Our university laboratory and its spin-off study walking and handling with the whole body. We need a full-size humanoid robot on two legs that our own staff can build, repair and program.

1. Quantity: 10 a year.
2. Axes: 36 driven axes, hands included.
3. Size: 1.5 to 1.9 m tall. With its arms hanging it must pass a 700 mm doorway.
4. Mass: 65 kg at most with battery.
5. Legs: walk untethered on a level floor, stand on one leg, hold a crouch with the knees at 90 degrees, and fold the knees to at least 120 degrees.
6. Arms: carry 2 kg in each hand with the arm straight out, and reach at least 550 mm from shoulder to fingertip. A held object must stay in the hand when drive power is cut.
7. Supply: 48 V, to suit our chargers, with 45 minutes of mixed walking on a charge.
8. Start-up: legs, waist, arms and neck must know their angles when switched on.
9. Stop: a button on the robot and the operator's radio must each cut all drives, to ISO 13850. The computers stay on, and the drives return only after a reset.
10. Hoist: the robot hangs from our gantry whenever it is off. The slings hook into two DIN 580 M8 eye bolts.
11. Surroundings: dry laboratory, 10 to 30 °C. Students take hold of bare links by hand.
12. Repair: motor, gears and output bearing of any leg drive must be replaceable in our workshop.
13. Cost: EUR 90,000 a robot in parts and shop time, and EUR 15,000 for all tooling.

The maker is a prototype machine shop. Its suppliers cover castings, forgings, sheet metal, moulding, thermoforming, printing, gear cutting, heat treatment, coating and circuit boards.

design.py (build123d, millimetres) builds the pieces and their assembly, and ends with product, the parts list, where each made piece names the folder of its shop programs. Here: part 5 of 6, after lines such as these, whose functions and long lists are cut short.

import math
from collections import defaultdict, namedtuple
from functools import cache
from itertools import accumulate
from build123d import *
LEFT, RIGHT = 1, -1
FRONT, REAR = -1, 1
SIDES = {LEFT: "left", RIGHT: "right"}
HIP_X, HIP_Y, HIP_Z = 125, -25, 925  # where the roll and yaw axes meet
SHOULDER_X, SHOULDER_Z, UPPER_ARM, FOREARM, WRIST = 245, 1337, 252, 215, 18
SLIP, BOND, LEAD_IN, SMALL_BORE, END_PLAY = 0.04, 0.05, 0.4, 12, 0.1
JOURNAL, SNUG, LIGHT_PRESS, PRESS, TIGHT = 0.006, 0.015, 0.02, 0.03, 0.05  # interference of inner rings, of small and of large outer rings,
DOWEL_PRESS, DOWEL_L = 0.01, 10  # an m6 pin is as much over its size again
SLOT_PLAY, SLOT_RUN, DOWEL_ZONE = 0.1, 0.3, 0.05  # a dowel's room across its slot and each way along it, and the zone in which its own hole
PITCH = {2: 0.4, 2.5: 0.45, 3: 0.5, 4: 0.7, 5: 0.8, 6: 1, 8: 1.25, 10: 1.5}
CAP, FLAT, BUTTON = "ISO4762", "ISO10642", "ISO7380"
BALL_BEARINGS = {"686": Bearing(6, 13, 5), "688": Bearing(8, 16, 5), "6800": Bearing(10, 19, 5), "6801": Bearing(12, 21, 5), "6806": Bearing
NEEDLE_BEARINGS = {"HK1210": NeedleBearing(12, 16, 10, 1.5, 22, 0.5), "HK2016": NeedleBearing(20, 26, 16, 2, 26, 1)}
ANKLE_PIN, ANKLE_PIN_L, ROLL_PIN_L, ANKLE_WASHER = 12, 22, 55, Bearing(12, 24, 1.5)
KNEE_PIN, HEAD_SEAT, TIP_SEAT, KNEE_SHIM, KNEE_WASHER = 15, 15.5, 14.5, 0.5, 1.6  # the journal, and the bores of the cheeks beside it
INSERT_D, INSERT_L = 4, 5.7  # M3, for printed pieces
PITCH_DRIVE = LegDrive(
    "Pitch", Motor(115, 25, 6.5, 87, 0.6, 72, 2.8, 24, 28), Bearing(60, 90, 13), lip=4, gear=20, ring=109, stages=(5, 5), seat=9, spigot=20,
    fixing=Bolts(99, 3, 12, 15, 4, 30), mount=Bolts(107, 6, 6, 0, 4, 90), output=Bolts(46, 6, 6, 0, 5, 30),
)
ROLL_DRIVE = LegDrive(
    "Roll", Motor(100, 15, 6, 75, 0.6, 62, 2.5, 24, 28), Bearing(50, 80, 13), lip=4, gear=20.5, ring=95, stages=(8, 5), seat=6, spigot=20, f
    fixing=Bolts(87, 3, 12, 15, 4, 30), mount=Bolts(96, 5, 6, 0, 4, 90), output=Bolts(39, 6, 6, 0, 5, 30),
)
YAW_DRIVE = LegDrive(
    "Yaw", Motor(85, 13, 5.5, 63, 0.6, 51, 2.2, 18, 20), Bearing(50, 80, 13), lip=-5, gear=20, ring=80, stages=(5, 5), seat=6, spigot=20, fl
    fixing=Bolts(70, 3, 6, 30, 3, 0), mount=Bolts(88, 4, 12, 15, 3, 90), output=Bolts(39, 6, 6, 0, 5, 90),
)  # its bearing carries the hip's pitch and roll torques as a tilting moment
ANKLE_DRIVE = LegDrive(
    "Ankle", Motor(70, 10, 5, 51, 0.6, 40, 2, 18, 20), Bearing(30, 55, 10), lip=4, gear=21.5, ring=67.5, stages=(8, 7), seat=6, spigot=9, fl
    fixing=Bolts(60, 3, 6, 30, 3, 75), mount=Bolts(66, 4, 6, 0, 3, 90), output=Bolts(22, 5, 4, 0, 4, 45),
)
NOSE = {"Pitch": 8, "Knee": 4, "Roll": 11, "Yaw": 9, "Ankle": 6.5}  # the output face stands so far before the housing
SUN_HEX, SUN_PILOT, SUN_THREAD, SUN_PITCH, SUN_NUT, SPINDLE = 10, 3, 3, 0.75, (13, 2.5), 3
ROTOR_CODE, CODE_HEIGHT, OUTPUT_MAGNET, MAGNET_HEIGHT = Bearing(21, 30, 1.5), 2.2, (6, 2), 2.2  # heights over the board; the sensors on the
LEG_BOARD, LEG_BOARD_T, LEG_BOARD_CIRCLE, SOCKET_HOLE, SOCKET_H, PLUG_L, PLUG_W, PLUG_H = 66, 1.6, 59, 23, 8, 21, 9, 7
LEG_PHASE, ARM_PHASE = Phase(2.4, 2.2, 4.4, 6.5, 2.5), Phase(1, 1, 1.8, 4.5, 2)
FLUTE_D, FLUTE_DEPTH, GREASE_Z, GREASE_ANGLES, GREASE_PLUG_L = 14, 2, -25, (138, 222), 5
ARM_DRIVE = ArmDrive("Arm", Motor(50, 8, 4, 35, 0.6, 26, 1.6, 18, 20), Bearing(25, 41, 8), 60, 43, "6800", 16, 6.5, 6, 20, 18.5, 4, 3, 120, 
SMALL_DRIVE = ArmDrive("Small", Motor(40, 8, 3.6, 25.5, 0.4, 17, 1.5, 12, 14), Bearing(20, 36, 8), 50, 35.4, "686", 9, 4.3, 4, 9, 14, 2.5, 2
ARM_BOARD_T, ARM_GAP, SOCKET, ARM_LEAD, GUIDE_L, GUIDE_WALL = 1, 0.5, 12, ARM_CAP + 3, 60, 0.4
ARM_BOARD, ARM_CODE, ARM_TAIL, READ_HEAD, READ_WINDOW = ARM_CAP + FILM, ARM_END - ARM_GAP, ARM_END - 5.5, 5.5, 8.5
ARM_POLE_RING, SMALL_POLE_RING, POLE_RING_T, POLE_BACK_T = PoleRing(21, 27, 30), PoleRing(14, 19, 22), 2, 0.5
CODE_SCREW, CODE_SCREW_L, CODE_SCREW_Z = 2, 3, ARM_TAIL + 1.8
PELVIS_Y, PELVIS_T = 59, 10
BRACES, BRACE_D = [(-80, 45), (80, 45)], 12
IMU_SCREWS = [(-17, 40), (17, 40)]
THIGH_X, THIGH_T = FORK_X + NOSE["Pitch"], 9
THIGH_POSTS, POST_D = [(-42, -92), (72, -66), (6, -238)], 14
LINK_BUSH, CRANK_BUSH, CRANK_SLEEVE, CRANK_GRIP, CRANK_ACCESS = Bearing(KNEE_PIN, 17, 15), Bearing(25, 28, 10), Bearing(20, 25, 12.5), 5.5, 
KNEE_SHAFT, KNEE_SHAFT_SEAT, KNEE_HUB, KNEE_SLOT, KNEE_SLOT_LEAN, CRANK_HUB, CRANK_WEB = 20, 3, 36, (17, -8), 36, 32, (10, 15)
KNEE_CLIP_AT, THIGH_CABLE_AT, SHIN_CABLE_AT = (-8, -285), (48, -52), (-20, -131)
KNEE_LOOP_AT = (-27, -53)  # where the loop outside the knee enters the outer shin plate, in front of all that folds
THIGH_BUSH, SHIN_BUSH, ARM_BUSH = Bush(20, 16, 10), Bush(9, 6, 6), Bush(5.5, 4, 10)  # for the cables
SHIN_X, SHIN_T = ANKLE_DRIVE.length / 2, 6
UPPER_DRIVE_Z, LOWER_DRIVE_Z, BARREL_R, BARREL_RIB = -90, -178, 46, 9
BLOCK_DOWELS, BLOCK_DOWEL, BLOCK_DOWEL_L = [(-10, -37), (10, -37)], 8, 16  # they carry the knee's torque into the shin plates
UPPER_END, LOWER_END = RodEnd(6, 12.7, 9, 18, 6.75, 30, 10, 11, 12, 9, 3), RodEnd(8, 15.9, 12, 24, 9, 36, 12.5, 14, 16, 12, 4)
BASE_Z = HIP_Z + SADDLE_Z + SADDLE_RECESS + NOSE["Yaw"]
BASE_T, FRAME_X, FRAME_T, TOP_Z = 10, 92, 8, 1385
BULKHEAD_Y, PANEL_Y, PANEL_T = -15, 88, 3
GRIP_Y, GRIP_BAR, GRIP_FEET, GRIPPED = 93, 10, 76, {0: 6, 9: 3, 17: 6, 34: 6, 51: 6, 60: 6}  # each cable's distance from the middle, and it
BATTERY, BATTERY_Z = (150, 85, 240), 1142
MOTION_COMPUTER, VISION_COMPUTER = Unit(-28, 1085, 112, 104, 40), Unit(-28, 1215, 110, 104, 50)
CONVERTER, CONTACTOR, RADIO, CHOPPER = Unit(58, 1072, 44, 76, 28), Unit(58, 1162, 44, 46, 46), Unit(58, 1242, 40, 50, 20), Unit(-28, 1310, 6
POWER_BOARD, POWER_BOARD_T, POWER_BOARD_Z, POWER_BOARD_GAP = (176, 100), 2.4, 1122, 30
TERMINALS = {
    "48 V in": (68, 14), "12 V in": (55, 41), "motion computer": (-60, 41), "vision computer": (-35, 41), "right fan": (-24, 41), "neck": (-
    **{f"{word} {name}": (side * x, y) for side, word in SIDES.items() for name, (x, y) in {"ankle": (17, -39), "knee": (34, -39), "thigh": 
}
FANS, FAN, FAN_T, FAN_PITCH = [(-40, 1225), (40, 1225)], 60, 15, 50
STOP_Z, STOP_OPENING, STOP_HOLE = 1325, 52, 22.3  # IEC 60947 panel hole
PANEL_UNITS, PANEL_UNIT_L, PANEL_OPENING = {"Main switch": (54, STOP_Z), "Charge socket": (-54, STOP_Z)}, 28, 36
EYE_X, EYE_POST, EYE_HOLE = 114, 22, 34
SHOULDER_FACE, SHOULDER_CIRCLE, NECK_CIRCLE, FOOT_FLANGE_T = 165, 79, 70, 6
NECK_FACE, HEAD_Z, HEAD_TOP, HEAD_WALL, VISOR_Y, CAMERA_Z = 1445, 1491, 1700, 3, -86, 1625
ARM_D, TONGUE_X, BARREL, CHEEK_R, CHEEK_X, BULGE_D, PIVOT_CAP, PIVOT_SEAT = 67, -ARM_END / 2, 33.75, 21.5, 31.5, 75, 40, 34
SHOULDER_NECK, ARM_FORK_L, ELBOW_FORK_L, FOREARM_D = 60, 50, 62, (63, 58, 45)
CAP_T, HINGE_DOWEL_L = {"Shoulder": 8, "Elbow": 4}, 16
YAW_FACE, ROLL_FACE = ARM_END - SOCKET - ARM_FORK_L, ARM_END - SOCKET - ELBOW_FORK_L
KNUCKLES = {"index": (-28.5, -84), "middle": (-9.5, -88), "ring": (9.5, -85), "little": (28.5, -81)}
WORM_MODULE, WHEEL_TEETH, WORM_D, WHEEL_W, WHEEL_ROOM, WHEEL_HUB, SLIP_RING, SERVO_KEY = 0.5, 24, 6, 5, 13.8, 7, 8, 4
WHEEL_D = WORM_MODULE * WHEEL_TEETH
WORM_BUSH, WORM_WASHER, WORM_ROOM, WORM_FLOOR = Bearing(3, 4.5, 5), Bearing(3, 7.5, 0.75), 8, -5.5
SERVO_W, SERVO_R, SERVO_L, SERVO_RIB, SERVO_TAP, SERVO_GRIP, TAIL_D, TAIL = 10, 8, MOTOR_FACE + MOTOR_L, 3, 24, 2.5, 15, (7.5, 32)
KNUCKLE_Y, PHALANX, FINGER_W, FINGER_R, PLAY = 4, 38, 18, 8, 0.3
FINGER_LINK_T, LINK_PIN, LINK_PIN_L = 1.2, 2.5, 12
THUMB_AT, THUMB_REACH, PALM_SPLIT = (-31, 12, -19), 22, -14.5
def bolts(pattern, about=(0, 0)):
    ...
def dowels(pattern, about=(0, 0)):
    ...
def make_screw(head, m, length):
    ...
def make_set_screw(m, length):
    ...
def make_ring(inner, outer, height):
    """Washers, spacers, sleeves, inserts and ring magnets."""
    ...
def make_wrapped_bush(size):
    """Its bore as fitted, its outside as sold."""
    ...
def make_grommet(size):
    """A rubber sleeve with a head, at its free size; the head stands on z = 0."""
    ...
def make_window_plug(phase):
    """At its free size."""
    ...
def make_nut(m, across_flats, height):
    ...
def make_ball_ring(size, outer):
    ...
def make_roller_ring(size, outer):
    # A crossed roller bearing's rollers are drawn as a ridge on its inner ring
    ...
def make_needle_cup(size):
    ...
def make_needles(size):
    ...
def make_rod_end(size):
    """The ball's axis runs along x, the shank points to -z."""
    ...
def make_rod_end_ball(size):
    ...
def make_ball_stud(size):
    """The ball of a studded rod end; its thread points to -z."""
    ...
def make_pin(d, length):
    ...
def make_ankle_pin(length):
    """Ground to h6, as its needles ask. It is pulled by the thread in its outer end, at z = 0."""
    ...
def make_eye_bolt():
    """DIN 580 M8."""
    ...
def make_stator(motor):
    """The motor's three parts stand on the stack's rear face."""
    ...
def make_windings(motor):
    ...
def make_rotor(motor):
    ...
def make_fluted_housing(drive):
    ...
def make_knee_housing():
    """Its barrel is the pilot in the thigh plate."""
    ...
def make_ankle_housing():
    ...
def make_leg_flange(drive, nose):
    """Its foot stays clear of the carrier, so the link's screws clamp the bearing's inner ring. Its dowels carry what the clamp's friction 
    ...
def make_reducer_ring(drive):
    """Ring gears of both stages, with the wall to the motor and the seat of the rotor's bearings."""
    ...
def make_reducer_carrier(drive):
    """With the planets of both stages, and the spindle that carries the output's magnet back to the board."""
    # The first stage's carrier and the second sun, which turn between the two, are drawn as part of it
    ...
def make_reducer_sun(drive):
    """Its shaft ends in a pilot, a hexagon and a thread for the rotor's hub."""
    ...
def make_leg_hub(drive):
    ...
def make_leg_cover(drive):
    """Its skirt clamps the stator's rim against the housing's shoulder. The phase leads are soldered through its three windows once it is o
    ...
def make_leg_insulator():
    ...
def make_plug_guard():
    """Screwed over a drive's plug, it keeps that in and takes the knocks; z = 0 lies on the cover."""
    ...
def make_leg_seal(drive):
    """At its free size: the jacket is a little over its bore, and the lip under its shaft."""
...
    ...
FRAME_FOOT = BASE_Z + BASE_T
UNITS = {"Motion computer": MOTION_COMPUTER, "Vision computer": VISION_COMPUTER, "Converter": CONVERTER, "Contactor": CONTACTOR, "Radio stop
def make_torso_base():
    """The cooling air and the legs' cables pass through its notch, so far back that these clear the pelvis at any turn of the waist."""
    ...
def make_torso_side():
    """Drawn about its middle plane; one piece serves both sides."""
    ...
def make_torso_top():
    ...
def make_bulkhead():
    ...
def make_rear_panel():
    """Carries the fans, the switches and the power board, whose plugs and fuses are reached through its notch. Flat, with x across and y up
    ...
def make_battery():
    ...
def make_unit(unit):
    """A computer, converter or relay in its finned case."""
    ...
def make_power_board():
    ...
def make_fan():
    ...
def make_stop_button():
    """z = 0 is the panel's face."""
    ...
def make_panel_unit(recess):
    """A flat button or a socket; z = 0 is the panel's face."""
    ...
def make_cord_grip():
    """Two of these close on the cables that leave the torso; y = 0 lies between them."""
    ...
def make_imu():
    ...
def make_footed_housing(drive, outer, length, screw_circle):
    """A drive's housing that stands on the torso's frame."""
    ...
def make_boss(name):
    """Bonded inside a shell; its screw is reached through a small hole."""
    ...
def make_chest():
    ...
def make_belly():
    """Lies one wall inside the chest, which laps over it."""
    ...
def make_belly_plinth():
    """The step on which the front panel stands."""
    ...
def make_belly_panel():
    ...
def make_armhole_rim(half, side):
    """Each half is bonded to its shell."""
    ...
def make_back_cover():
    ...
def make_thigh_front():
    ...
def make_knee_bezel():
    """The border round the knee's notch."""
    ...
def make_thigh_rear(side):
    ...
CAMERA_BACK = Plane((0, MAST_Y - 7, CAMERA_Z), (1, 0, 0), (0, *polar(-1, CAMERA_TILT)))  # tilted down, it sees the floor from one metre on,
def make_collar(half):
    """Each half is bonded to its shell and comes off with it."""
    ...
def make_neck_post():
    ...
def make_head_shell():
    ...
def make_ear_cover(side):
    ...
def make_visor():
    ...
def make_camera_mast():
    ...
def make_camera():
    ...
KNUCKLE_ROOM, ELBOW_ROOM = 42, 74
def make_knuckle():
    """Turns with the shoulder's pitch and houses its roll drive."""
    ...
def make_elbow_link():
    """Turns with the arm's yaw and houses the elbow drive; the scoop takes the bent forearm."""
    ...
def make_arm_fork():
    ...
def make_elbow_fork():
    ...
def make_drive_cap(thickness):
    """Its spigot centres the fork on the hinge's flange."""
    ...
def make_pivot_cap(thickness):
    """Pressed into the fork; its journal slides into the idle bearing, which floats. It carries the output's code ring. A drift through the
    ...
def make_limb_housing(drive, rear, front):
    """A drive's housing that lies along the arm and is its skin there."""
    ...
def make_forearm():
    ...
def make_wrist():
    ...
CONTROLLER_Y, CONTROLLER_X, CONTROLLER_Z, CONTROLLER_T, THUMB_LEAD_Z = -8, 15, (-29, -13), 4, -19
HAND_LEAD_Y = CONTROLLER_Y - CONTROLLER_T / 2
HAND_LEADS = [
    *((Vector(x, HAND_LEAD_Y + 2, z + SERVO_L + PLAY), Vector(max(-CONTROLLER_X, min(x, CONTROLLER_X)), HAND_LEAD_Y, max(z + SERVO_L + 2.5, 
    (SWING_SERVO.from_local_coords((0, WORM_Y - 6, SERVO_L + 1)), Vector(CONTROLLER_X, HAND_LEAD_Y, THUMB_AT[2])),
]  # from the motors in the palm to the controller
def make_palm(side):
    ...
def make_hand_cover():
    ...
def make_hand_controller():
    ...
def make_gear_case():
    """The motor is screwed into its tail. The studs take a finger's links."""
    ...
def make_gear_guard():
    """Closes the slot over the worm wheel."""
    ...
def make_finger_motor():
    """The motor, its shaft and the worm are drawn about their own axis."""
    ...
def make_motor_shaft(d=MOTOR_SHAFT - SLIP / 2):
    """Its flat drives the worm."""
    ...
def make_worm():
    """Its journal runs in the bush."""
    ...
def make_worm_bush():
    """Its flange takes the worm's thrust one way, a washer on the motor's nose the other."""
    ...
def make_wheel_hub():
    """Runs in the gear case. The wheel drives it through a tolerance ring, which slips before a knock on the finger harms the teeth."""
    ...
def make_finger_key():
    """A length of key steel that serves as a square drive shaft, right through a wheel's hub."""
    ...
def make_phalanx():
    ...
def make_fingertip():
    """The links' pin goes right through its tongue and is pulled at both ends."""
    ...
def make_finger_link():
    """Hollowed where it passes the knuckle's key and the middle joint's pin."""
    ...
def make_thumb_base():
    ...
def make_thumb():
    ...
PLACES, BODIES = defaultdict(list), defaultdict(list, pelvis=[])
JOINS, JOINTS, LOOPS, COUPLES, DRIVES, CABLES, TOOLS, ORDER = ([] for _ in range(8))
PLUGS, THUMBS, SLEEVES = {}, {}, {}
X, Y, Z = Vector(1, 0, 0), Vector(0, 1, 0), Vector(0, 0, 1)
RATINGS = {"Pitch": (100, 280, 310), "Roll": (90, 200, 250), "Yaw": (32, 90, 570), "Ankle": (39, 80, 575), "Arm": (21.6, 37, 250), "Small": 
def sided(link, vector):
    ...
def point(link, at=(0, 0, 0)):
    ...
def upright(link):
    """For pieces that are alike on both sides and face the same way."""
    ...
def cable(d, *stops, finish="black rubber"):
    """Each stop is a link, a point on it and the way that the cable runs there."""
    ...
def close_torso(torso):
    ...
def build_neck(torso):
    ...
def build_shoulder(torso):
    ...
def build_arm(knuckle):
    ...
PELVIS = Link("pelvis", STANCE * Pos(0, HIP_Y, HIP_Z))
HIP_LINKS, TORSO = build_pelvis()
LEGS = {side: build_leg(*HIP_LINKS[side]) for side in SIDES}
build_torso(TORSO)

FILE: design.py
HEAD = build_neck(TORSO)
ARMS = {side: build_arm(build_shoulder(TORSO._replace(side=side))) for side in SIDES}
close_torso(TORSO)


# ======== Harness
def on_board(name):
    x, y = TERMINALS[name]
    return TORSO, (x, PANEL_Y - POWER_BOARD_GAP, POWER_BOARD_Z + y), Y


def over_board(name):
    """From a plug near the power board's top edge, up behind the rear panel."""
    return on_board(name), (TORSO, (TERMINALS[name][0], PANEL_Y - 6, 1184), Z)


def under_board(name):
    """On over that edge, and down in front of the board."""
    return *over_board(name), (TORSO, (TERMINALS[name][0], 49, 1184), -Z)


def on_unit(unit, x, z, way):
    return TORSO, (unit.x + x, BULKHEAD_Y + FRAME_T + unit.depth, unit.z + z), Y * way


def behind(joint, distance=0, way=1):
    """The stop in a drive's plug, or so far behind it; way = -1 leaves it."""
    fixed, at = PLUGS[joint]
    return fixed, at - Z * distance, Z * way


def beside(joint, link, way, distance):
    """The stop where a cable that lies on a leg drive's cover enters or leaves its plug."""
    middle = (link.frame.inverse() * Pos(point(*PLUGS[joint]))).position
    return link, sided(link, middle) + Vector(way).normalized() * distance, way


def through_bore(joint):
    fixed, _ = PLUGS[joint]
    return (fixed, (0, 0, ARM_TAIL), Z), (fixed, (0, 0, ARM_GAP + 7), Z)


def through_grip(x):
    return (TORSO, (x, GRIP_Y, FRAME_FOOT + GRIP_BAR + 1), -Z), (TORSO, (x, GRIP_Y, BASE_Z), -Z)


def to_pelvis(name):
    """From the power board, through the rear panel's notch and the grip."""
    x, _ = TERMINALS[name]
    return on_board(name), (TORSO, (x, GRIP_Y, 1058), -Z), *through_grip(math.copysign(min(abs(x), max(GRIPPED)), x))


def over_hinge(joint, *stops):
    """Out through the tongue's grommet, by the stops, and in through the fork's."""
    tongue_wall, fork_wall = SLEEVES[joint]
    return (tongue_wall, -Z * ARM_BUSH.length, Z), (tongue_wall, Z, Z), *stops, (fork_wall, Z, -Z), (fork_wall, -Z * 16, -Z)


def wire_torso():
    t, p, top = TORSO, PELVIS, BATTERY_Z + BATTERY[2] / 2
    studs, (x, y) = CONTACTOR.z + CONTACTOR.height / 2, TERMINALS["48 V in"]
    cable(9, (t, (62, -56, top), Z), (t, (66, -15, 1304), Y), (t, (72, 24, 1255), -Z), (t, (72, 24, studs), -Z))
    cable(9, (t, (44, 19, studs), Z), (t, (56, 44, studs + 29), (0.5, 1, 0)), (t, (x, 69, studs), -Z), (t, (x, PANEL_Y - POWER_BOARD_GAP + 4.5, POWER_BOARD_Z + y), -Z))
    cable(4, (t, (74, 10, CONTACTOR.z - CONTACTOR.height / 2), -Z), (t, (74, 10, CONVERTER.z + CONVERTER.height / 2), -Z))
    for name, (x, z) in PANEL_UNITS.items():
        over = 36 if x > 0 else -66  # beside the chopper
        cable(4, (t, (x, PANEL_Y + PANEL_T - PANEL_UNIT_L, z), -Y), (t, (over, 0, 1296), (0, -1, -0.2)), (t, (over, -45, top), -Z))
    cable(5, on_board("chopper"), (t, (-17, 82, 1160), Z), (t, (-17, 78, 1200), Z), (t, (-28, 52, 1280), Z), on_unit(CHOPPER, -5, 0, -1))
    cable(4, *under_board("12 V in"), (t, (55, 49, 1125), -Z), on_unit(CONVERTER, 0, 20, -1))
    cable(3, *over_board("coil"), (t, (43, 66, 1198), -Y), on_unit(CONTACTOR, -15, 17, -1))
    cable(5, *under_board("motion computer"), (t, (-60, 49, 1130), -Z), on_unit(MOTION_COMPUTER, -32, 25, -1))
    cable(4, *over_board("vision computer"), on_unit(VISION_COMPUTER, -15, -5, -1))
    cable(5, (t, (-60, 15, MOTION_COMPUTER.z + MOTION_COMPUTER.height / 2), Z), (t, (-60, 15, VISION_COMPUTER.z - VISION_COMPUTER.height / 2), Z))
    cable(3, *over_board("stop button"), (t, (0, 56, 1270), Z), (t, (0, 28, 1308), Z), (t, (0, PANEL_Y + PANEL_T - 47, STOP_Z), Y))
    cable(3, *over_board("radio stop"), on_unit(RADIO, -10, 0, -1))
    for name, (x, z) in zip(("right fan", "left fan"), FANS):
        cable(2.5, *over_board(name), (t, (x * 0.55, 76, z - 16), Z), (t, (x * 0.5, PANEL_Y + PANEL_T, z), Y))
    cable(3, on_unit(MOTION_COMPUTER, 19, -30, 1), (t, (-9, 70, 1054), Y), *through_grip(-9), (p, (-9, 138, 30), -Z), (p, (-9, 114, 10), -Y), (p, (-9, PELVIS_Y + PELVIS_T + 14, IMU_SCREWS[0][1] - 6), -Y))
    cable(6, *to_pelvis("waist"), (p, (0, 124, 10), -Z), (p, (0, 80, -34), -Y), (p, (0, 40, -14), (0, -1, 1)), beside("waist", p, -Y, -PLUG_W / 2))
    cable(3, *over_board("neck"), (t, (-16, 54, 1280), Z), (t, (-8, 14, 1350), (0.5, -0.5, 1)), behind("neck", 18), behind("neck"))
    cable(2.8, (t, (-50, 15, VISION_COMPUTER.z + VISION_COMPUTER.height / 2), Z), (t, (-40, 17, 1330), (0.5, 0, 1)), (t, (0, 0, 1380), Z), *through_bore("neck"), (HEAD, (0, 0, HEAD_Z + 20), Z), (HEAD, (0, -40, CAMERA_Z + 10), -Y), (HEAD, CAMERA_BACK.origin, CAMERA_BACK.z_dir))
    for side in SIDES:
        half, eye = t._replace(side=side), Vector(EYE_X, 0, TOP_Z + FRAME_T + EYE_POST + 26)
        cable(2.5, (half, eye + (0, 5, 12), (0, 1, -1)), (half, eye, -Y), (half, eye + (4, -6, 10), (1, 0, 1.2)), (half, eye + (64, 0, 46), (1, 0, 0.5)), finish="white plastic")


def wire_leg(side):
    word, p = SIDES[side], PELVIS._replace(side=side)
    cradle, _, thigh, shin = LEGS[side]
    roll, yaw, pitch, knee, upper, lower = (f"{word} {name}" for name in ("hip roll", "hip yaw", "hip pitch", "knee crank", "outer crank", "inner crank"))
    cheeks, clip = SHIN_X + SHIN_T, (THIGH_X + THIGH_T + 19, KNEE_CLIP_AT[0], KNEE_CLIP_AT[1] - 16)
    cable(6, *to_pelvis(f"{word} hip"), (p, (58, 146, -18), -Z), (p, (92, 150, -60), X), beside(roll, p, Z, -PLUG_W / 2))
    cable(5, beside(roll, p, Z, 4.5), (p, (HIP_X, 149, 48), (0, -0.2, 1)), (p, (HIP_X - 4, 110, 66), -Y), (p, (HIP_X - 4, 58, 64), (0, -1, -0.3)), beside(yaw, cradle, -Y, -4.5))
    cable(6, *to_pelvis(f"{word} thigh"), (p, (46, 122, -24), (-0.1, -0.2, -1)), (p, (26, 70, -120), -Y), (p, (26, 28, -84), (0.4, -1, 0.1)), (thigh, (-76, 2, 22), (0, -0.2, -1)), behind(pitch, 10), behind(pitch, PLUG_H / 2))

    def into_thigh(name, apart):
        """Knee and ankle cables hang side by side in a loop behind the hip, long enough for the waist and all three hip axes at their ends at once."""
        over = [(p, (20, 160, 24), (0, 1, -0.7)), (p, (20, 212, -72), (0.1, 0, -1)), (p, (36, 164, -128), (0.3, -1, 0)), (p, (64, 116, -84), (0.8, -1, 0.5)), (thigh, (-22, 80, 24), (0.3, 0, -1)), (thigh, (0, 62, -40), (0.6, -0.6, -0.6))]
        return *to_pelvis(f"{word} {name}"), *((link, Vector(at) + (X + Z) * apart, way) for link, at, way in over), (thigh, Vector(THIGH_X - 2, *THIGH_CABLE_AT) - Y * apart, X)

    cable(6, *into_thigh("knee", 3.5), (thigh, (92, 40, -74), (0.7, -0.2, -1)), beside(knee, thigh, -Z, -PLUG_W / 2))
    cable(
        6, *into_thigh("ankle", -3.5), (thigh, (82, 58, -72), (0.3, 0.6, -1)), (thigh, (80, 99, -145), -Z), (thigh, (80, 50, -214), (0, -1, -0.4)), (thigh, (82, KNEE_CLIP_AT[0] - 30, -276), -Z),
        (thigh, Vector(clip) - Y * 2, Y), (thigh, Vector(clip) + Y * 10, Y), (thigh, (100, 52, -350), (0.2, -0.2, -1)),
        (shin, (cheeks + 1, *KNEE_LOOP_AT), -X), (shin, (SHIN_X, *KNEE_LOOP_AT), -X), (shin, (-24, -48, KNEE_LOOP_AT[1]), -X), (shin, (-cheeks - 5, -28, KNEE_LOOP_AT[1]), Y), beside(upper, shin, -Z, -PLUG_W / 2),
    )
    cable(
        5, beside(upper, shin, (0, -0.4, -1), 4.5), (shin, (-cheeks - 10, -14, -119), (0, -0.45, -0.9)), (shin, (2 - cheeks, *SHIN_CABLE_AT), X), (shin, (cheeks - 2, *SHIN_CABLE_AT), X),
        (shin, (cheeks + 10, -15, -143), (0, 0.4, -0.9)), beside(lower, shin, (0, 0.4, -1), -4.5),
    )


def wire_arm(side):
    """One trunk runs through the hollow drives, loops behind the shoulder and crosses the elbow on its axis; each drive's lead is plugged into it."""
    word, t, hand = SIDES[side], TORSO._replace(side=side), ARMS[side][-1]
    knuckle, lower, yoke = ARMS[side][0], *map(upright, ARMS[side][2:4])
    reach, elbow = SHOULDER_X - SHOULDER_FACE, -UPPER_ARM - YAW_FACE
    pitch, roll, yaw, bend, twist = (f"{word} {name}" for name in ("shoulder pitch", "shoulder roll", "arm yaw", "elbow", "forearm roll"))
    cable(
        4, on_board(f"{word} arm"), (t, (77, PANEL_Y - 6, 1162), Z), (t, (77, PANEL_Y - 6, 1184), Z), (t, (84, 52, 1260), Z), (t, (74, 14, 1316), (0, -0.6, 1)), (t, (FRAME_X, 0, SHOULDER_Z), X), *through_bore(pitch),
        *over_hinge(roll, (knuckle, (reach - 28, 76, -26), (0.75, 0, -0.65))), *through_bore(yaw),
        *over_hinge(bend, (lower, (29, 36, elbow + 64), (0.2, -0.2, -1)), (lower, (40, 5, elbow), (0, -0.6, -1)), (yoke, (35, 32, -34), (-0.3, 0.6, -1))), through_bore(twist)[0],
    )
    cable(3, on_board(f"{word} arm bus"), (t, (80, PANEL_Y - 6, 1138), Z), (t, (77, PANEL_Y - 6, 1162), Z))  # the trunk's CAN pair
    for joint in (pitch, yaw, twist):
        fixed, plug = PLUGS[joint]
        cable(3, (fixed, (0, 0, ARM_TAIL - 1), -Z), (fixed, (plug.X / 2, 0, ARM_TAIL - 1 - plug.X / 2), X), behind(joint, 7), behind(joint))
    for joint, start, room in ((roll, (knuckle, (ARM_GAP + 7, 0, 0), X), KNUCKLE_ROOM), (bend, (lower, (0, 0, -ARM_GAP - 7), -Z), ELBOW_ROOM)):
        fixed, plug = PLUGS[joint]
        cable(3, start, (fixed, (room + 2, 0, ARM_LEAD), -X), (fixed, (plug.X + 3, 0, ARM_LEAD), -X))
    cable(3, *through_bore(twist), (hand, (0, 0, 4), -Z), (hand, (0, -5, -6), (0, -1, -0.8)), (hand, (0, HAND_LEAD_Y, CONTROLLER_Z[1]), (0, -0.3, -1)))
    for start, end in HAND_LEADS:
        cable(2, (hand, start, end - start), (hand, end, end - start))
    (base, thumb), (x, _, z), back = THUMBS[side], THUMB_AT, -X * side
    cable(
        2, (hand, (-CONTROLLER_X, HAND_LEAD_Y, z), -X), (hand, (x - 5, HAND_LEAD_Y, z), -X), (base, back * 29 + Y * 6 + Z * 5, Y + back * 0.2), (thumb, back * 22 + Z * (THUMB_LEAD_Z + 15), -Z - back * 0.8),
        (thumb, back * 9 + Z * THUMB_LEAD_Z, -Z - back * 0.7), (thumb, back * 6.4 - Z * (TAIL[1] - 4), -Z), (thumb, back * 6.4 - Z * TAIL[1], -Z), (thumb, -Z * (TAIL[1] + 17), -Z), (thumb, Vector(0, 2, -SERVO_L - 1), Y * 0.5 - Z),
    )


wire_torso()
for limb_side in SIDES:
    wire_leg(limb_side)
    wire_arm(limb_side)


def copies(name, piece):
    return [at * piece for at in PLACES[name]]


# ======== What each piece is made of, or bought as
ALU_7075, ALU_6061, ACETAL = "aluminium 7075-T6", "aluminium 6061-T6", "acetal (POM)"
STAINLESS, ALLOY_STEEL, CASE_STEEL, BEARING_STEEL = "stainless steel 303", "alloy steel 42CrMo4", "case-hardening steel 16MnCr5", "bearing steel 100Cr6"
SPRING_STAINLESS = "stainless spring steel 301"
SILVER, SATIN, DARK, JET = "anodised aluminium", "#a09ea6 anodised aluminium", "#55535c anodised aluminium", "#17171c anodised aluminium"
WHITE, SLATE, PEARL, BLACK, GRAPHITE, NYLON = "#eceef4 paint", "#3e3e52 paint", "#e4e6d2 paint", "#0c0c14 paint", "#2a2c36 paint", "#17171c plastic"
MOTORS = {
    "Pitch": "frameless torque motor 115 x 25, bore 72, 4.3 N m", "Roll": "frameless torque motor 100 x 15, bore 62, 2.4 N m", "Yaw": "frameless torque motor 85 x 13, bore 51, 1.4 N m",
    "Ankle": "frameless torque motor 70 x 10, bore 40, 0.75 N m, wound for 5400 rpm", "Arm": "frameless torque motor 50 x 8, bore 26, 0.25 N m", "Small": "frameless torque motor 40 x 8, bore 17, 0.1 N m",
}

REDUCERS = {
    **{drive.name: f"two-stage planetary reducer {drive.ring}, {drive.ratio} to 1, {RATINGS[drive.name][0]} N m, {RATINGS[drive.name][1]} N m peak" for drive in (PITCH_DRIVE, ROLL_DRIVE, YAW_DRIVE, ANKLE_DRIVE)},
    "Finger": f"worm reducer set, worm and wheel, module {WORM_MODULE}, {WHEEL_TEETH} to 1",
    "Arm": "strain wave reducer, short cup component set 17, 120 to 1, 27 N m on average, 37 N m peak", "Small": "strain wave reducer, short cup component set 14, 50 to 1, 12 N m peak",
}
ROD_END, STUDDED_ROD_END = "female rod end M6 to ISO 12240-4 K, right-hand, 13 deg tilt, 6.8 kN", "female rod end M8 with ball stud M8, right-hand, 25 deg tilt, 6 kN"
FINGER_MOTOR = "brushless planetary gear motor 12 x 40 with Hall sensors and threaded nose, 12 V, 42 to 1, 700 rpm, 0.065 N m at 0.7 A, 0.13 N m peak"
STOP_BUTTON = "latching mushroom stop switch for a 22 mm hole, round contact body, 2 NC, 24 V 3 A"


def made(folder, material, finish, **more):
    return {"folder": folder, "material": material, "finish": finish, **more}


def bought(name, material, finish, grams, **more):
    return {"bought": name, "material": material, "finish": finish, "grams": grams, **more}


def steel(name, grams, **more):
    return bought(name, "steel", "bright steel", grams, **more)


def dowel(d, length, grams):
    return bought(f"hardened dowel pin {d} m6 x {length}, steel, ISO 8734", "hardened steel, 60 HRC", "ground steel", grams)


def pole_ring(size, motor, grams):
    return bought(f"encoder ring magnet {size.outer} x {size.bore}, N42SH, {motor.poles} poles on its face, on a steel back of {size.back}, {POLE_RING_T} high", "neodymium on steel", "nickel", grams)


def sized(name, sizes):
    return f"{name} {' x '.join(map(str, sizes))}"


def thread(male, d, pitch, start, end):
    return {"male": male, "d": d, "pitch": pitch, "from": [0, 0, start], "to": [0, 0, end]}


def tapped(m, on, spots, start, end):
    return [{"male": False, "d": m, "pitch": PITCH[m], "from": on.from_local_coords((*at, start)), "to": on.from_local_coords((*at, end))} for at in spots]


def carrier_threads(drive):
    return tapped(drive.output.m, Plane.XY, bolts(drive.output), drive.z_carrier, drive.z_ring - 4)


def housing_tolerances(drive):
    """The ring gear's dowels stand closely enough to enter all its slots at once."""
    return {"general": "ISO 2768-mK", "features": [{"at": (*at, drive.z_ring + DOWEL_L / 4), "position": DOWEL_ZONE} for at in dowels(drive.fixing)]}


LEG_DRIVES = {"Pitch": PITCH_DRIVE, "Knee": PITCH_DRIVE, "Roll": ROLL_DRIVE, "Yaw": YAW_DRIVE, "Ankle": ANKLE_DRIVE}
REAMED_WITH = {
    "Pelvis rear plate": ["Roll drive housing", "Saddle", "Pelvis floor"], "Saddle": ["Yaw drive housing"], "Torso base": ["Yaw drive flange"],
    "Yaw cradle": ["Roll drive flange", "Yaw drive housing"], "Hip fork": ["Yaw drive flange", "Pitch drive housing", "Inner hip cheek"],
    **{f"Outer thigh plate {word}": ["Pitch drive flange", "Knee drive housing"] for word in SIDES.values()}, "Knee crank": ["Knee drive flange"],
    **{f"{which} shin plate": ["Knee block left", "Knee block right", "Ankle drive housing"] for which in ("Outer", "Inner")}, "Ankle crank": ["Ankle drive flange"],
    "Hinge flange": ["Shoulder fork", "Elbow fork"], "Arm end cap": ["Arm stator sleeve"], "Small end cap": ["Small stator sleeve"],
}
TOLERANCES = {
    **{f"{kind} drive housing": housing_tolerances(drive) for kind, drive in LEG_DRIVES.items()},
    "together": [[piece, mate] for piece, mates in REAMED_WITH.items() for mate in mates],
}


def stride(lead, trail):
    return {f"{lead} hip pitch": 38, f"{lead} knee": 62, f"{lead} ankle pitch": 10, f"{trail} hip pitch": 0, f"{trail} knee": 0, f"{trail} ankle pitch": 0, f"{lead} shoulder pitch": -20, f"{trail} shoulder pitch": 28, f"{lead} shoulder roll": 12, f"{trail} shoulder roll": 12, "waist": 8 if lead == "left" else -8}


def grip(side, angle):
    return {f"{side} {finger}": angle for finger in KNUCKLES}


REST = {drive["joint"]: 0 for drive in DRIVES}
SIDE_STEP = {"left hip roll": 12, "left hip yaw": 18, "left hip pitch": 12, "left knee": 22, "left ankle pitch": 8, "left ankle roll": 10}
WAVE = {"right shoulder pitch": 70, "right shoulder roll": 35, "right elbow": 65, "right forearm roll": 30, "neck": -25, "waist": -12, **grip("right", -15)}
OFFER = {"left shoulder pitch": 40, "left elbow": 15, "left arm yaw": -20, "left forearm roll": 35, "left thumb swing": 12, "left thumb curl": -35, "neck": 20, "waist": 10}
SHOW = [
    {"move": {**REST, **stride("left", "right")}, "seconds": 0.8},
    {"move": {**REST, **stride("right", "left")}, "seconds": 1},
    {"move": {**REST, **SIDE_STEP, "left shoulder roll": 20, "right shoulder roll": 20}, "seconds": 0.9},
    {"move": {**REST, **WAVE, "right arm yaw": 25}, "seconds": 0.9},
    {"move": {**REST, **WAVE, "right arm yaw": -30}, "seconds": 0.5},
    {"move": {**REST, **OFFER, **grip("left", -18)}, "seconds": 0.9},
    {"move": {**REST, **OFFER, **grip("left", 32)}, "seconds": 0.5},
    {"move": REST, "seconds": 0.8},
]

if __name__ == "__main__":
    assembly = Compound(children=[
        *copies("Pelvis front plate", make_pelvis_front()),  # Pelvis front plate
        *copies("Pelvis rear plate", make_pelvis_rear()),  # Pelvis rear plate
        *copies("Saddle", make_saddle()),  # Saddle
        *copies("Pelvis floor", make_pelvis_floor()),  # Pelvis floor
        *copies("Pelvis brace", make_post(BRACE_D, 2 * PELVIS_Y, 5, 10)),  # Pelvis brace
        *copies("Hip cap", make_hip_cap()),  # Hip cap
        *copies("Yaw cradle", make_cradle()),  # Yaw cradle
        *copies("Hip fork", make_hip_fork()),  # Hip fork
        *copies("Inner hip cheek", make_inner_cheek()),  # Inner hip cheek
        *copies("Outer thigh plate left", make_outer_thigh_plate(LEFT)),  # Outer thigh plate left
        *copies("Outer thigh plate right", make_outer_thigh_plate(RIGHT)),  # Outer thigh plate right
        *copies("Inner thigh plate left", make_inner_thigh_plate(LEFT)),  # Inner thigh plate left
        *copies("Inner thigh plate right", make_inner_thigh_plate(RIGHT)),  # Inner thigh plate right
        *copies("Thigh post", make_post(POST_D, 2 * THIGH_X, 6, 11)),  # Thigh post
        *copies("Knee crank", make_knee_crank()),  # Knee crank
        *copies("Knee link", make_knee_link()),  # Knee link
        *copies("Knee block left", make_knee_block(LEFT)),  # Knee block left
        *copies("Knee block right", make_knee_block(RIGHT)),  # Knee block right
        *copies("Outer shin plate", make_shin_plate(1)),  # Outer shin plate
        *copies("Inner shin plate", make_shin_plate(-1)),  # Inner shin plate
        *copies("Shin bone", make_shin_bone()),  # Shin bone
        *copies("Ankle crank", make_ankle_crank()),  # Ankle crank
        *copies("Foot bracket", make_foot_bracket()),  # Foot bracket
        *copies("Foot plate", make_foot_plate()),  # Foot plate
        *copies("Hinge flange", make_hinge_flange()),  # Hinge flange
        *copies("Knee shaft", make_post(KNEE_SHAFT - JOURNAL, 2 * (THIGH_X + KNEE_SHAFT_SEAT), 8, 14)),  # Knee shaft
        *copies("Knee spacer", make_spacer(KNEE_SHAFT + 0.1, 31, THIGH_X - SHIN_X - 0.1)),  # Knee spacer
        *copies("Knee pin", make_knee_pin()),  # Knee pin
        *copies("Crank sleeve", make_crank_sleeve()),  # Crank sleeve
        *copies("Ankle cross", make_ankle_cross()),  # Ankle cross
        *copies("Heel shaft", make_heel_shaft()),  # Heel shaft
        *copies("Ankle cap", make_ankle_cap()),  # Ankle cap
        *copies("Long ankle rod", make_ankle_rod(UPPER_DRIVE_Z)),  # Long ankle rod
        *copies("Short ankle rod", make_ankle_rod(LOWER_DRIVE_Z)),  # Short ankle rod
        *copies("Eye post", make_spacer(8, 20, EYE_POST)),  # Eye post
        *copies("Sole", make_sole()),  # Sole
        *copies("Torso base", make_torso_base()),  # Torso base
        *copies("Torso side", make_torso_side()),  # Torso side
        *copies("Torso top", make_torso_top()),  # Torso top
        *copies("Bulkhead", make_bulkhead()),  # Bulkhead
        *copies("Rear panel", make_rear_panel()),  # Rear panel
        *copies("Shoulder housing", make_footed_housing(ARM_DRIVE, ARM_D, SHOULDER_FACE - FRAME_X - FRAME_T, SHOULDER_CIRCLE)),  # Shoulder housing
        *copies("Neck housing", make_footed_housing(SMALL_DRIVE, FOREARM_D[1], NECK_FACE - TOP_Z - FRAME_T, NECK_CIRCLE)),  # Neck housing
        *copies("Neck post", make_neck_post()),  # Neck post
        *copies("Shoulder knuckle", make_knuckle()),  # Shoulder knuckle
        *copies("Shoulder fork", make_arm_fork()),  # Shoulder fork
        *copies("Upper arm housing", make_limb_housing(ARM_DRIVE, ARM_D, ARM_D)),  # Upper arm housing
        *copies("Elbow link", make_elbow_link()),  # Elbow link
        *copies("Elbow fork", make_elbow_fork()),  # Elbow fork
        *copies("Forearm housing", make_limb_housing(SMALL_DRIVE, *FOREARM_D[:2])),  # Forearm housing
        *copies("Forearm", make_forearm()),  # Forearm
        *copies("Wrist", make_wrist()),  # Wrist
        *copies("Shoulder drive cap", make_drive_cap(CAP_T["Shoulder"])),  # Shoulder drive cap
        *copies("Shoulder pivot cap", make_pivot_cap(CAP_T["Shoulder"])),  # Shoulder pivot cap
        *copies("Elbow drive cap", make_drive_cap(CAP_T["Elbow"])),  # Elbow drive cap
        *copies("Elbow pivot cap", make_pivot_cap(CAP_T["Elbow"])),  # Elbow pivot cap
        *copies("Pitch drive housing", make_fluted_housing(PITCH_DRIVE)),  # Pitch drive housing
        *copies("Knee drive housing", make_knee_housing()),  # Knee drive housing
        *copies("Knee drive flange", make_leg_flange(PITCH_DRIVE, NOSE["Knee"])),  # Knee drive flange
        *copies("Pitch drive flange", make_leg_flange(PITCH_DRIVE, NOSE["Pitch"])),  # Pitch drive flange
        *copies("Pitch rotor hub", make_leg_hub(PITCH_DRIVE)),  # Pitch rotor hub
        *copies("Pitch drive cover", make_leg_cover(PITCH_DRIVE)),  # Pitch drive cover
        *copies("Roll drive housing", make_fluted_housing(ROLL_DRIVE)),  # Roll drive housing
        *copies("Roll drive flange", make_leg_flange(ROLL_DRIVE, NOSE["Roll"])),  # Roll drive flange
        *copies("Roll rotor hub", make_leg_hub(ROLL_DRIVE)),  # Roll rotor hub
        *copies("Roll drive cover", make_leg_cover(ROLL_DRIVE)),  # Roll drive cover
        *copies("Yaw drive housing", make_fluted_housing(YAW_DRIVE)),  # Yaw drive housing
        *copies("Yaw drive flange", make_leg_flange(YAW_DRIVE, NOSE["Yaw"])),  # Yaw drive flange
        *copies("Yaw rotor hub", make_leg_hub(YAW_DRIVE)),  # Yaw rotor hub
        *copies("Yaw drive cover", make_leg_cover(YAW_DRIVE)),  # Yaw drive cover
        *copies("Ankle drive housing", make_ankle_housing()),  # Ankle drive housing
        *copies("Ankle drive flange", make_leg_flange(ANKLE_DRIVE, NOSE["Ankle"])),  # Ankle drive flange
        *copies("Ankle rotor hub", make_leg_hub(ANKLE_DRIVE)),  # Ankle rotor hub
        *copies("Ankle drive cover", make_leg_cover(ANKLE_DRIVE)),  # Ankle drive cover
        *copies("Arm bearing ring", make_bearing_ring(ARM_DRIVE)),  # Arm bearing ring
        *copies("Arm stator sleeve", make_stator_sleeve(ARM_DRIVE)),  # Arm stator sleeve
        *copies("Arm rotor hub", make_arm_hub(ARM_DRIVE)),  # Arm rotor hub
        *copies("Arm end cap", make_end_cap(ARM_DRIVE)),  # Arm end cap
        *copies("Arm coupling", make_coupling(ARM_DRIVE)),  # Arm coupling
        *copies("Arm code hub", make_code_hub(ARM_DRIVE)),  # Arm code hub
        *copies("Arm driver board", make_arm_driver(ARM_DRIVE)),  # Arm driver board
        *copies("Arm insulator", make_arm_insulator(ARM_DRIVE)),  # Arm insulator
        *copies("Small bearing ring", make_bearing_ring(SMALL_DRIVE)),  # Small bearing ring
        *copies("Small stator sleeve", make_stator_sleeve(SMALL_DRIVE)),  # Small stator sleeve
        *copies("Small rotor hub", make_arm_hub(SMALL_DRIVE)),  # Small rotor hub
        *copies("Small end cap", make_end_cap(SMALL_DRIVE)),  # Small end cap
        *copies("Small coupling", make_coupling(SMALL_DRIVE)),  # Small coupling
        *copies("Small code hub", make_code_hub(SMALL_DRIVE)),  # Small code hub
        *copies("Small driver board", make_arm_driver(SMALL_DRIVE)),  # Small driver board
        *copies("Small insulator", make_arm_insulator(SMALL_DRIVE)),  # Small insulator
        *copies("Leg driver board", make_leg_driver()),  # Leg driver board
        *copies("Leg insulator", make_leg_insulator()),  # Leg insulator
        *copies("Power board", make_power_board()),  # Power board
        *copies("Chest shell", make_chest()),  # Chest shell
        *copies("Belly shell", make_belly()),  # Belly shell
        *copies("Belly plinth", make_belly_plinth()),  # Belly plinth
        *copies("Belly panel", make_belly_panel()),  # Belly panel
        *copies("Back cover", make_back_cover()),  # Back cover
        *copies("Thigh front shell", make_thigh_front()),  # Thigh front shell
        *copies("Thigh rear shell left", make_thigh_rear(LEFT)),  # Thigh rear shell left
        *copies("Thigh rear shell right", make_thigh_rear(RIGHT)),  # Thigh rear shell right
        *copies("Visor", make_visor()),  # Visor
        *copies("Head shell", make_head_shell()),  # Head shell
        *copies("Ear cover left", make_ear_cover(LEFT)),  # Ear cover left
        *copies("Ear cover right", make_ear_cover(RIGHT)),  # Ear cover right
        *copies("Front collar", make_collar(FRONT)),  # Front collar
        *copies("Rear collar", make_collar(REAR)),  # Rear collar
        *copies("Knee bezel", make_knee_bezel()),  # Knee bezel
        *copies("Front armhole rim left", make_armhole_rim(FRONT, LEFT)),  # Front armhole rim left
        *copies("Rear armhole rim left", make_armhole_rim(REAR, LEFT)),  # Rear armhole rim left
        *copies("Front armhole rim right", make_armhole_rim(FRONT, RIGHT)),  # Front armhole rim right
        *copies("Rear armhole rim right", make_armhole_rim(REAR, RIGHT)),  # Rear armhole rim right
        *copies("Cord grip", make_cord_grip()),  # Cord grip
        *copies("Plug guard", make_plug_guard()),  # Plug guard
        *copies("Camera mast", make_camera_mast()),  # Camera mast
        *copies("Knee cable clip", make_cable_clip()),  # Knee cable clip
        *copies("Palm left", make_palm(LEFT)),  # Palm left
        *copies("Palm right", make_palm(RIGHT)),  # Palm right
        *copies("Hand cover", make_hand_cover()),  # Hand cover
        *copies("Phalanx", make_phalanx()),  # Phalanx
        *copies("Fingertip", make_fingertip()),  # Fingertip
        *copies("Thumb base", make_thumb_base()),  # Thumb base
        *copies("Thumb", make_thumb()),  # Thumb
        *copies("Thigh boss A", make_boss("Thigh boss A")),  # Thigh boss A
        *copies("Thigh boss B", make_boss("Thigh boss B")),  # Thigh boss B
        *copies("Thigh boss C", make_boss("Thigh boss C")),  # Thigh boss C
        *copies("Thigh boss D", make_boss("Thigh boss D")),  # Thigh boss D
        *copies("Belly boss A", make_boss("Belly boss A")),  # Belly boss A
        *copies("Belly boss B", make_boss("Belly boss B")),  # Belly boss B
        *copies("Chest boss", make_boss("Chest boss")),  # Chest boss
        *copies("Flank boss A", make_boss("Flank boss A")),  # Flank boss A
        *copies("Flank boss B", make_boss("Flank boss B")),  # Flank boss B
        *copies("Back boss A", make_boss("Back boss A")),  # Back boss A
        *copies("Back boss B", make_boss("Back boss B")),  # Back boss B
        *copies("Finger link", make_finger_link()),  # Finger link
        *copies("Finger gear case", make_gear_case()),  # Finger gear case
        *copies("Gear guard", make_gear_guard()),  # Gear guard
        *copies("Wheel hub", make_wheel_hub()),  # Wheel hub
        *copies("Pitch motor stator", make_stator(PITCH_DRIVE.motor)),  # Pitch motor stator
        *copies("Pitch motor windings", make_windings(PITCH_DRIVE.motor)),  # Pitch motor windings
        *copies("Pitch motor rotor", make_rotor(PITCH_DRIVE.motor)),  # Pitch motor rotor
        *copies("Pitch output bearing outer ring", make_roller_ring(PITCH_DRIVE.bearing, True)),  # Pitch output bearing outer ring
        *copies("Pitch output bearing inner ring", make_roller_ring(PITCH_DRIVE.bearing, False)),  # Pitch output bearing inner ring
        *copies("Pitch reducer ring", make_reducer_ring(PITCH_DRIVE)),  # Pitch reducer ring
        *copies("Pitch reducer carrier", make_reducer_carrier(PITCH_DRIVE)),  # Pitch reducer carrier
        *copies("Pitch reducer sun", make_reducer_sun(PITCH_DRIVE)),  # Pitch reducer sun
        *copies("Roll motor stator", make_stator(ROLL_DRIVE.motor)),  # Roll motor stator
        *copies("Roll motor windings", make_windings(ROLL_DRIVE.motor)),  # Roll motor windings
        *copies("Roll motor rotor", make_rotor(ROLL_DRIVE.motor)),  # Roll motor rotor
        *copies("Roll output bearing outer ring", make_roller_ring(ROLL_DRIVE.bearing, True)),  # Roll output bearing outer ring
        *copies("Roll output bearing inner ring", make_roller_ring(ROLL_DRIVE.bearing, False)),  # Roll output bearing inner ring
        *copies("Roll reducer ring", make_reducer_ring(ROLL_DRIVE)),  # Roll reducer ring
        *copies("Roll reducer carrier", make_reducer_carrier(ROLL_DRIVE)),  # Roll reducer carrier
        *copies("Roll reducer sun", make_reducer_sun(ROLL_DRIVE)),  # Roll reducer sun
        *copies("Yaw motor stator", make_stator(YAW_DRIVE.motor)),  # Yaw motor stator
        *copies("Yaw motor windings", make_windings(YAW_DRIVE.motor)),  # Yaw motor windings
        *copies("Yaw motor rotor", make_rotor(YAW_DRIVE.motor)),  # Yaw motor rotor
        *copies("Yaw output bearing outer ring", make_roller_ring(YAW_DRIVE.bearing, True)),  # Yaw output bearing outer ring
        *copies("Yaw output bearing inner ring", make_roller_ring(YAW_DRIVE.bearing, False)),  # Yaw output bearing inner ring
        *copies("Yaw reducer ring", make_reducer_ring(YAW_DRIVE)),  # Yaw reducer ring
        *copies("Yaw reducer carrier", make_reducer_carrier(YAW_DRIVE)),  # Yaw reducer carrier
        *copies("Yaw reducer sun", make_reducer_sun(YAW_DRIVE)),  # Yaw reducer sun
        *copies("Ankle motor stator", make_stator(ANKLE_DRIVE.motor)),  # Ankle motor stator
        *copies("Ankle motor windings", make_windings(ANKLE_DRIVE.motor)),  # Ankle motor windings
        *copies("Ankle motor rotor", make_rotor(ANKLE_DRIVE.motor)),  # Ankle motor rotor
        *copies("Ankle output bearing outer ring", make_roller_ring(ANKLE_DRIVE.bearing, True)),  # Ankle output bearing outer ring
        *copies("Ankle output bearing inner ring", make_roller_ring(ANKLE_DRIVE.bearing, False)),  # Ankle output bearing inner ring
        *copies("Ankle reducer ring", make_reducer_ring(ANKLE_DRIVE)),  # Ankle reducer ring
        *copies("Ankle reducer carrier", make_reducer_carrier(ANKLE_DRIVE)),  # Ankle reducer carrier
        *copies("Ankle reducer sun", make_reducer_sun(ANKLE_DRIVE)),  # Ankle reducer sun
        *copies("Arm motor stator", make_stator(ARM_DRIVE.motor)),  # Arm motor stator
        *copies("Arm motor windings", make_windings(ARM_DRIVE.motor)),  # Arm motor windings
        *copies("Arm motor rotor", make_rotor(ARM_DRIVE.motor)),  # Arm motor rotor
        *copies("Arm output bearing outer ring", make_roller_ring(ARM_DRIVE.bearing, True)),  # Arm output bearing outer ring
        *copies("Arm output bearing inner ring", make_roller_ring(ARM_DRIVE.bearing, False)),  # Arm output bearing inner ring
        *copies("Arm circular spline", make_circular_spline(ARM_DRIVE)),  # Arm circular spline
        *copies("Arm flexspline", make_flexspline(ARM_DRIVE)),  # Arm flexspline
        *copies("Arm wave generator", make_wave_generator(ARM_DRIVE)),  # Arm wave generator
        *copies("Small motor stator", make_stator(SMALL_DRIVE.motor)),  # Small motor stator
        *copies("Small motor windings", make_windings(SMALL_DRIVE.motor)),  # Small motor windings
        *copies("Small motor rotor", make_rotor(SMALL_DRIVE.motor)),  # Small motor rotor
        *copies("Small output bearing outer ring", make_roller_ring(SMALL_DRIVE.bearing, True)),  # Small output bearing outer ring
        *copies("Small output bearing inner ring", make_roller_ring(SMALL_DRIVE.bearing, False)),  # Small output bearing inner ring
        *copies("Small circular spline", make_circular_spline(SMALL_DRIVE)),  # Small circular spline
        *copies("Small flexspline", make_flexspline(SMALL_DRIVE)),  # Small flexspline
        *copies("Small wave generator", make_wave_generator(SMALL_DRIVE)),  # Small wave generator
        *copies("Bearing 686 outer ring", make_ball_ring(BALL_BEARINGS["686"], True)),  # Bearing 686 outer ring
        *copies("Bearing 686 inner ring", make_ball_ring(BALL_BEARINGS["686"], False)),  # Bearing 686 inner ring
        *copies("Bearing 688 outer ring", make_ball_ring(BALL_BEARINGS["688"], True)),  # Bearing 688 outer ring
        *copies("Bearing 688 inner ring", make_ball_ring(BALL_BEARINGS["688"], False)),  # Bearing 688 inner ring
        *copies("Bearing 6800 outer ring", make_ball_ring(BALL_BEARINGS["6800"], True)),  # Bearing 6800 outer ring
        *copies("Bearing 6800 inner ring", make_ball_ring(BALL_BEARINGS["6800"], False)),  # Bearing 6800 inner ring
        *copies("Bearing 6801 outer ring", make_ball_ring(BALL_BEARINGS["6801"], True)),  # Bearing 6801 outer ring
        *copies("Bearing 6801 inner ring", make_ball_ring(BALL_BEARINGS["6801"], False)),  # Bearing 6801 inner ring
        *copies("Bearing 16004 outer ring", make_ball_ring(BALL_BEARINGS["16004"], True)),  # Bearing 16004 outer ring
        *copies("Bearing 16004 inner ring", make_ball_ring(BALL_BEARINGS["16004"], False)),  # Bearing 16004 inner ring
        *copies("Bearing 6806 outer ring", make_ball_ring(BALL_BEARINGS["6806"], True)),  # Bearing 6806 outer ring
        *copies("Bearing 6806 inner ring", make_ball_ring(BALL_BEARINGS["6806"], False)),  # Bearing 6806 inner ring
        *copies("Needle bearing HK1210 cup", make_needle_cup(NEEDLE_BEARINGS["HK1210"])),  # Needle bearing HK1210 cup
        *copies("Needle bearing HK1210 needles", make_needles(NEEDLE_BEARINGS["HK1210"])),  # Needle bearing HK1210 needles
        *copies("Needle bearing HK2016 cup", make_needle_cup(NEEDLE_BEARINGS["HK2016"])),  # Needle bearing HK2016 cup
        *copies("Needle bearing HK2016 needles", make_needles(NEEDLE_BEARINGS["HK2016"])),  # Needle bearing HK2016 needles
        *copies("Pitch drive seal", make_leg_seal(PITCH_DRIVE)),  # Pitch drive seal
        *copies("Roll drive seal", make_leg_seal(ROLL_DRIVE)),  # Roll drive seal
        *copies("Ankle drive seal", make_leg_seal(ANKLE_DRIVE)),  # Ankle drive seal
        *copies("Arm cable sleeve", make_ring(ARM_DRIVE.tube - 2 * GUIDE_WALL, ARM_DRIVE.tube, GUIDE_L)),  # Arm cable sleeve
        *copies("Small cable sleeve", make_ring(SMALL_DRIVE.tube - 2 * GUIDE_WALL, SMALL_DRIVE.tube, GUIDE_L)),  # Small cable sleeve
        *copies("Rotor encoder magnet 22", make_pole_ring(SMALL_POLE_RING)),  # Rotor encoder magnet 22
        *copies("Rotor encoder magnet 30", make_pole_ring(ARM_POLE_RING)),  # Rotor encoder magnet 30
        *copies("Output encoder magnet", make_pin(*OUTPUT_MAGNET)),  # Output encoder magnet
        *copies("Rotor code ring", make_ring(*ROTOR_CODE)),  # Rotor code ring
        *copies("Small code ring", make_ring(*SMALL_DRIVE.code)),  # Small code ring
        *copies("Arm code ring", make_ring(*ARM_DRIVE.code)),  # Arm code ring
        *copies("Output read head", make_read_head()),  # Output read head
        *copies("Drive socket", make_drive_socket()),  # Drive socket
        *copies("Drive plug", make_drive_plug()),  # Drive plug
        *copies("Leg window plug", make_window_plug(LEG_PHASE)),  # Leg window plug
        *copies("Arm window plug", make_window_plug(ARM_PHASE)),  # Arm window plug
        *copies("Ankle pin", make_ankle_pin(ANKLE_PIN_L)),  # Ankle pin
        *copies("Ankle roll pin", make_ankle_pin(ROLL_PIN_L)),  # Ankle roll pin
        *copies("Ankle thrust washer", make_ring(ANKLE_WASHER.bore + 0.2, *ANKLE_WASHER[1:])),  # Ankle thrust washer
        *copies("Knee shim", make_ring(KNEE_PIN + 0.1, 21, KNEE_SHIM)),  # Knee shim
        *copies("Knee washer", make_ring(6.4, 18, KNEE_WASHER)),  # Knee washer
        *copies("Link bush", make_wrapped_bush(LINK_BUSH)),  # Link bush
        *copies("Crank bush", make_wrapped_bush(CRANK_BUSH)),  # Crank bush
        *copies("Rod end", make_rod_end(UPPER_END)),  # Rod end
        *copies("Rod end ball", make_rod_end_ball(UPPER_END)),  # Rod end ball
        *copies("Studded rod end", make_rod_end(LOWER_END)),  # Studded rod end
        *copies("Studded rod end ball", make_ball_stud(LOWER_END)),  # Studded rod end ball
        *copies("Jam nut M6", make_nut(UPPER_END.m, 10, UPPER_END.nut)),  # Jam nut M6
        *copies("Jam nut M8", make_nut(LOWER_END.m, 13, LOWER_END.nut)),  # Jam nut M8
        *copies("Rotor nut", make_nut(SUN_HEX, *SUN_NUT)),  # Rotor nut
        *copies("Finger motor", make_finger_motor()),  # Finger motor
        *copies("Finger motor shaft", make_motor_shaft()),  # Finger motor shaft
        *copies("Finger worm", make_worm()),  # Finger worm
        *copies("Finger worm wheel", make_ring(SLIP_RING, WHEEL_D, WHEEL_W)),  # Finger worm wheel
        *copies("Tolerance ring", make_ring(WHEEL_HUB - SLIP - PRESS, SLIP_RING + PRESS, WHEEL_W)),  # Tolerance ring
        *copies("Worm bush", make_worm_bush()),  # Worm bush
        *copies("Worm washer", make_ring(WORM_WASHER.bore + END_PLAY, *WORM_WASHER[1:])),  # Worm washer
        *copies("Finger key", make_finger_key()),  # Finger key
        *copies("Finger pin", make_pin(3, FINGER_W)),  # Finger pin
        *copies("Link pin", make_pin(LINK_PIN, LINK_PIN_L)),  # Link pin
        *copies("Insert", make_ring(3, INSERT_D, INSERT_L)),  # Insert
        *copies("Hand controller", make_hand_controller()),  # Hand controller
        *copies("Battery", make_battery()),  # Battery
        *copies("Motion computer", make_unit(UNITS["Motion computer"])),  # Motion computer
        *copies("Vision computer", make_unit(UNITS["Vision computer"])),  # Vision computer
        *copies("Converter", make_unit(UNITS["Converter"])),  # Converter
        *copies("Braking chopper", make_unit(UNITS["Braking chopper"])),  # Braking chopper
        *copies("Contactor", make_unit(UNITS["Contactor"])),  # Contactor
        *copies("Radio stop", make_unit(UNITS["Radio stop"])),  # Radio stop
        *copies("Inertial unit", make_imu()),  # Inertial unit
        *copies("Depth camera", make_camera()),  # Depth camera
        *copies("Fan", make_fan()),  # Fan
        *copies("Stop button", make_stop_button()),  # Stop button
        *copies("Thigh grommet", make_grommet(THIGH_BUSH)),  # Thigh grommet
        *copies("Shin grommet", make_grommet(SHIN_BUSH)),  # Shin grommet
        *copies("Arm grommet", make_grommet(ARM_BUSH)),  # Arm grommet
        *copies("Nut M4", make_nut(4, 7, 3.2)),  # Nut M4
        *copies("Main switch", make_panel_unit(0.5)),  # Main switch
        *copies("Charge socket", make_panel_unit(10)),  # Charge socket
        *copies("Panel nut", make_ring(22, 29, 6)),  # Panel nut
        *copies("Board standoff", make_nut(3, 5.5, POWER_BOARD_GAP)),  # Board standoff
        *copies("Lifting eye", make_eye_bolt()),  # Lifting eye

        *copies("Dowel 2x10", make_pin(2, 10)),  # Dowel 2x10
        *copies("Dowel 3x10", make_pin(3, 10)),  # Dowel 3x10
        *copies("Dowel 3x16", make_pin(3, 16)),  # Dowel 3x16
        *copies("Dowel 4x10", make_pin(4, 10)),  # Dowel 4x10
        *copies("Dowel 5x20", make_pin(5, 20)),  # Dowel 5x20
        *copies("Dowel 4x24", make_pin(4, 24)),  # Dowel 4x24
        *copies("Dowel 5x24", make_pin(5, 24)),  # Dowel 5x24
        *copies("Dowel 5x30", make_pin(5, 30)),  # Dowel 5x30
        *copies("Dowel 8x16", make_pin(BLOCK_DOWEL, BLOCK_DOWEL_L)),  # Dowel 8x16
        *copies("Set screw M2x3", make_set_screw(CODE_SCREW, CODE_SCREW_L)),  # Set screw M2x3
        *copies("Set screw M3x5", make_set_screw(3, GREASE_PLUG_L)),  # Set screw M3x5
        *copies("Button screw M6x10", make_screw(BUTTON, 6, 10)),  # Button screw M6x10
        *copies("Button screw M6x16", make_screw(BUTTON, 6, 16)),  # Button screw M6x16
        *copies("Cap screw M2x4", make_screw(CAP, 2, 4)),  # Cap screw M2x4
        *copies("Cap screw M2x10", make_screw(CAP, 2, 10)),  # Cap screw M2x10
        *copies("Cap screw M2.5x6", make_screw(CAP, 2.5, 6)),  # Cap screw M2.5x6
        *copies("Cap screw M2.5x8", make_screw(CAP, 2.5, 8)),  # Cap screw M2.5x8
        *copies("Cap screw M2.5x16", make_screw(CAP, 2.5, 16)),  # Cap screw M2.5x16
        *copies("Cap screw M2.5x35", make_screw(CAP, 2.5, 35)),  # Cap screw M2.5x35
        *copies("Cap screw M3x8", make_screw(CAP, 3, 8)),  # Cap screw M3x8
        *copies("Cap screw M3x16", make_screw(CAP, 3, 16)),  # Cap screw M3x16
        *copies("Cap screw M3x18", make_screw(CAP, 3, 18)),  # Cap screw M3x18
        *copies("Cap screw M3x30", make_screw(CAP, 3, 30)),  # Cap screw M3x30
        *copies("Cap screw M4x10", make_screw(CAP, 4, 10)),  # Cap screw M4x10
        *copies("Cap screw M4x12", make_screw(CAP, 4, 12)),  # Cap screw M4x12
        *copies("Cap screw M4x14", make_screw(CAP, 4, 14)),  # Cap screw M4x14
        *copies("Cap screw M4x16", make_screw(CAP, 4, 16)),  # Cap screw M4x16
        *copies("Cap screw M4x25", make_screw(CAP, 4, 25)),  # Cap screw M4x25
        *copies("Cap screw M5x20", make_screw(CAP, 5, 20)),  # Cap screw M5x20
        *copies("Cap screw M6x30", make_screw(CAP, 6, 30)),  # Cap screw M6x30
        *copies("Countersunk screw M2.5x6", make_screw(FLAT, 2.5, 6)),  # Countersunk screw M2.5x6
        *copies("Countersunk screw M3x8", make_screw(FLAT, 3, 8)),  # Countersunk screw M3x8
        *copies("Countersunk screw M3x12", make_screw(FLAT, 3, 12)),  # Countersunk screw M3x12
        *copies("Countersunk screw M3x25", make_screw(FLAT, 3, 25)),  # Countersunk screw M3x25
        *copies("Countersunk screw M4x12", make_screw(FLAT, 4, 12)),  # Countersunk screw M4x12
        *copies("Countersunk screw M4x16", make_screw(FLAT, 4, 16)),  # Countersunk screw M4x16
        *copies("Countersunk screw M4x20", make_screw(FLAT, 4, 20)),  # Countersunk screw M4x20
        *copies("Countersunk screw M4x22", make_screw(FLAT, 4, 22)),  # Countersunk screw M4x22
        *copies("Countersunk screw M4x25", make_screw(FLAT, 4, 25)),  # Countersunk screw M4x25
        *copies("Countersunk screw M5x16", make_screw(FLAT, 5, 16)),  # Countersunk screw M5x16
        *copies("Countersunk screw M5x18", make_screw(FLAT, 5, 18)),  # Countersunk screw M5x18
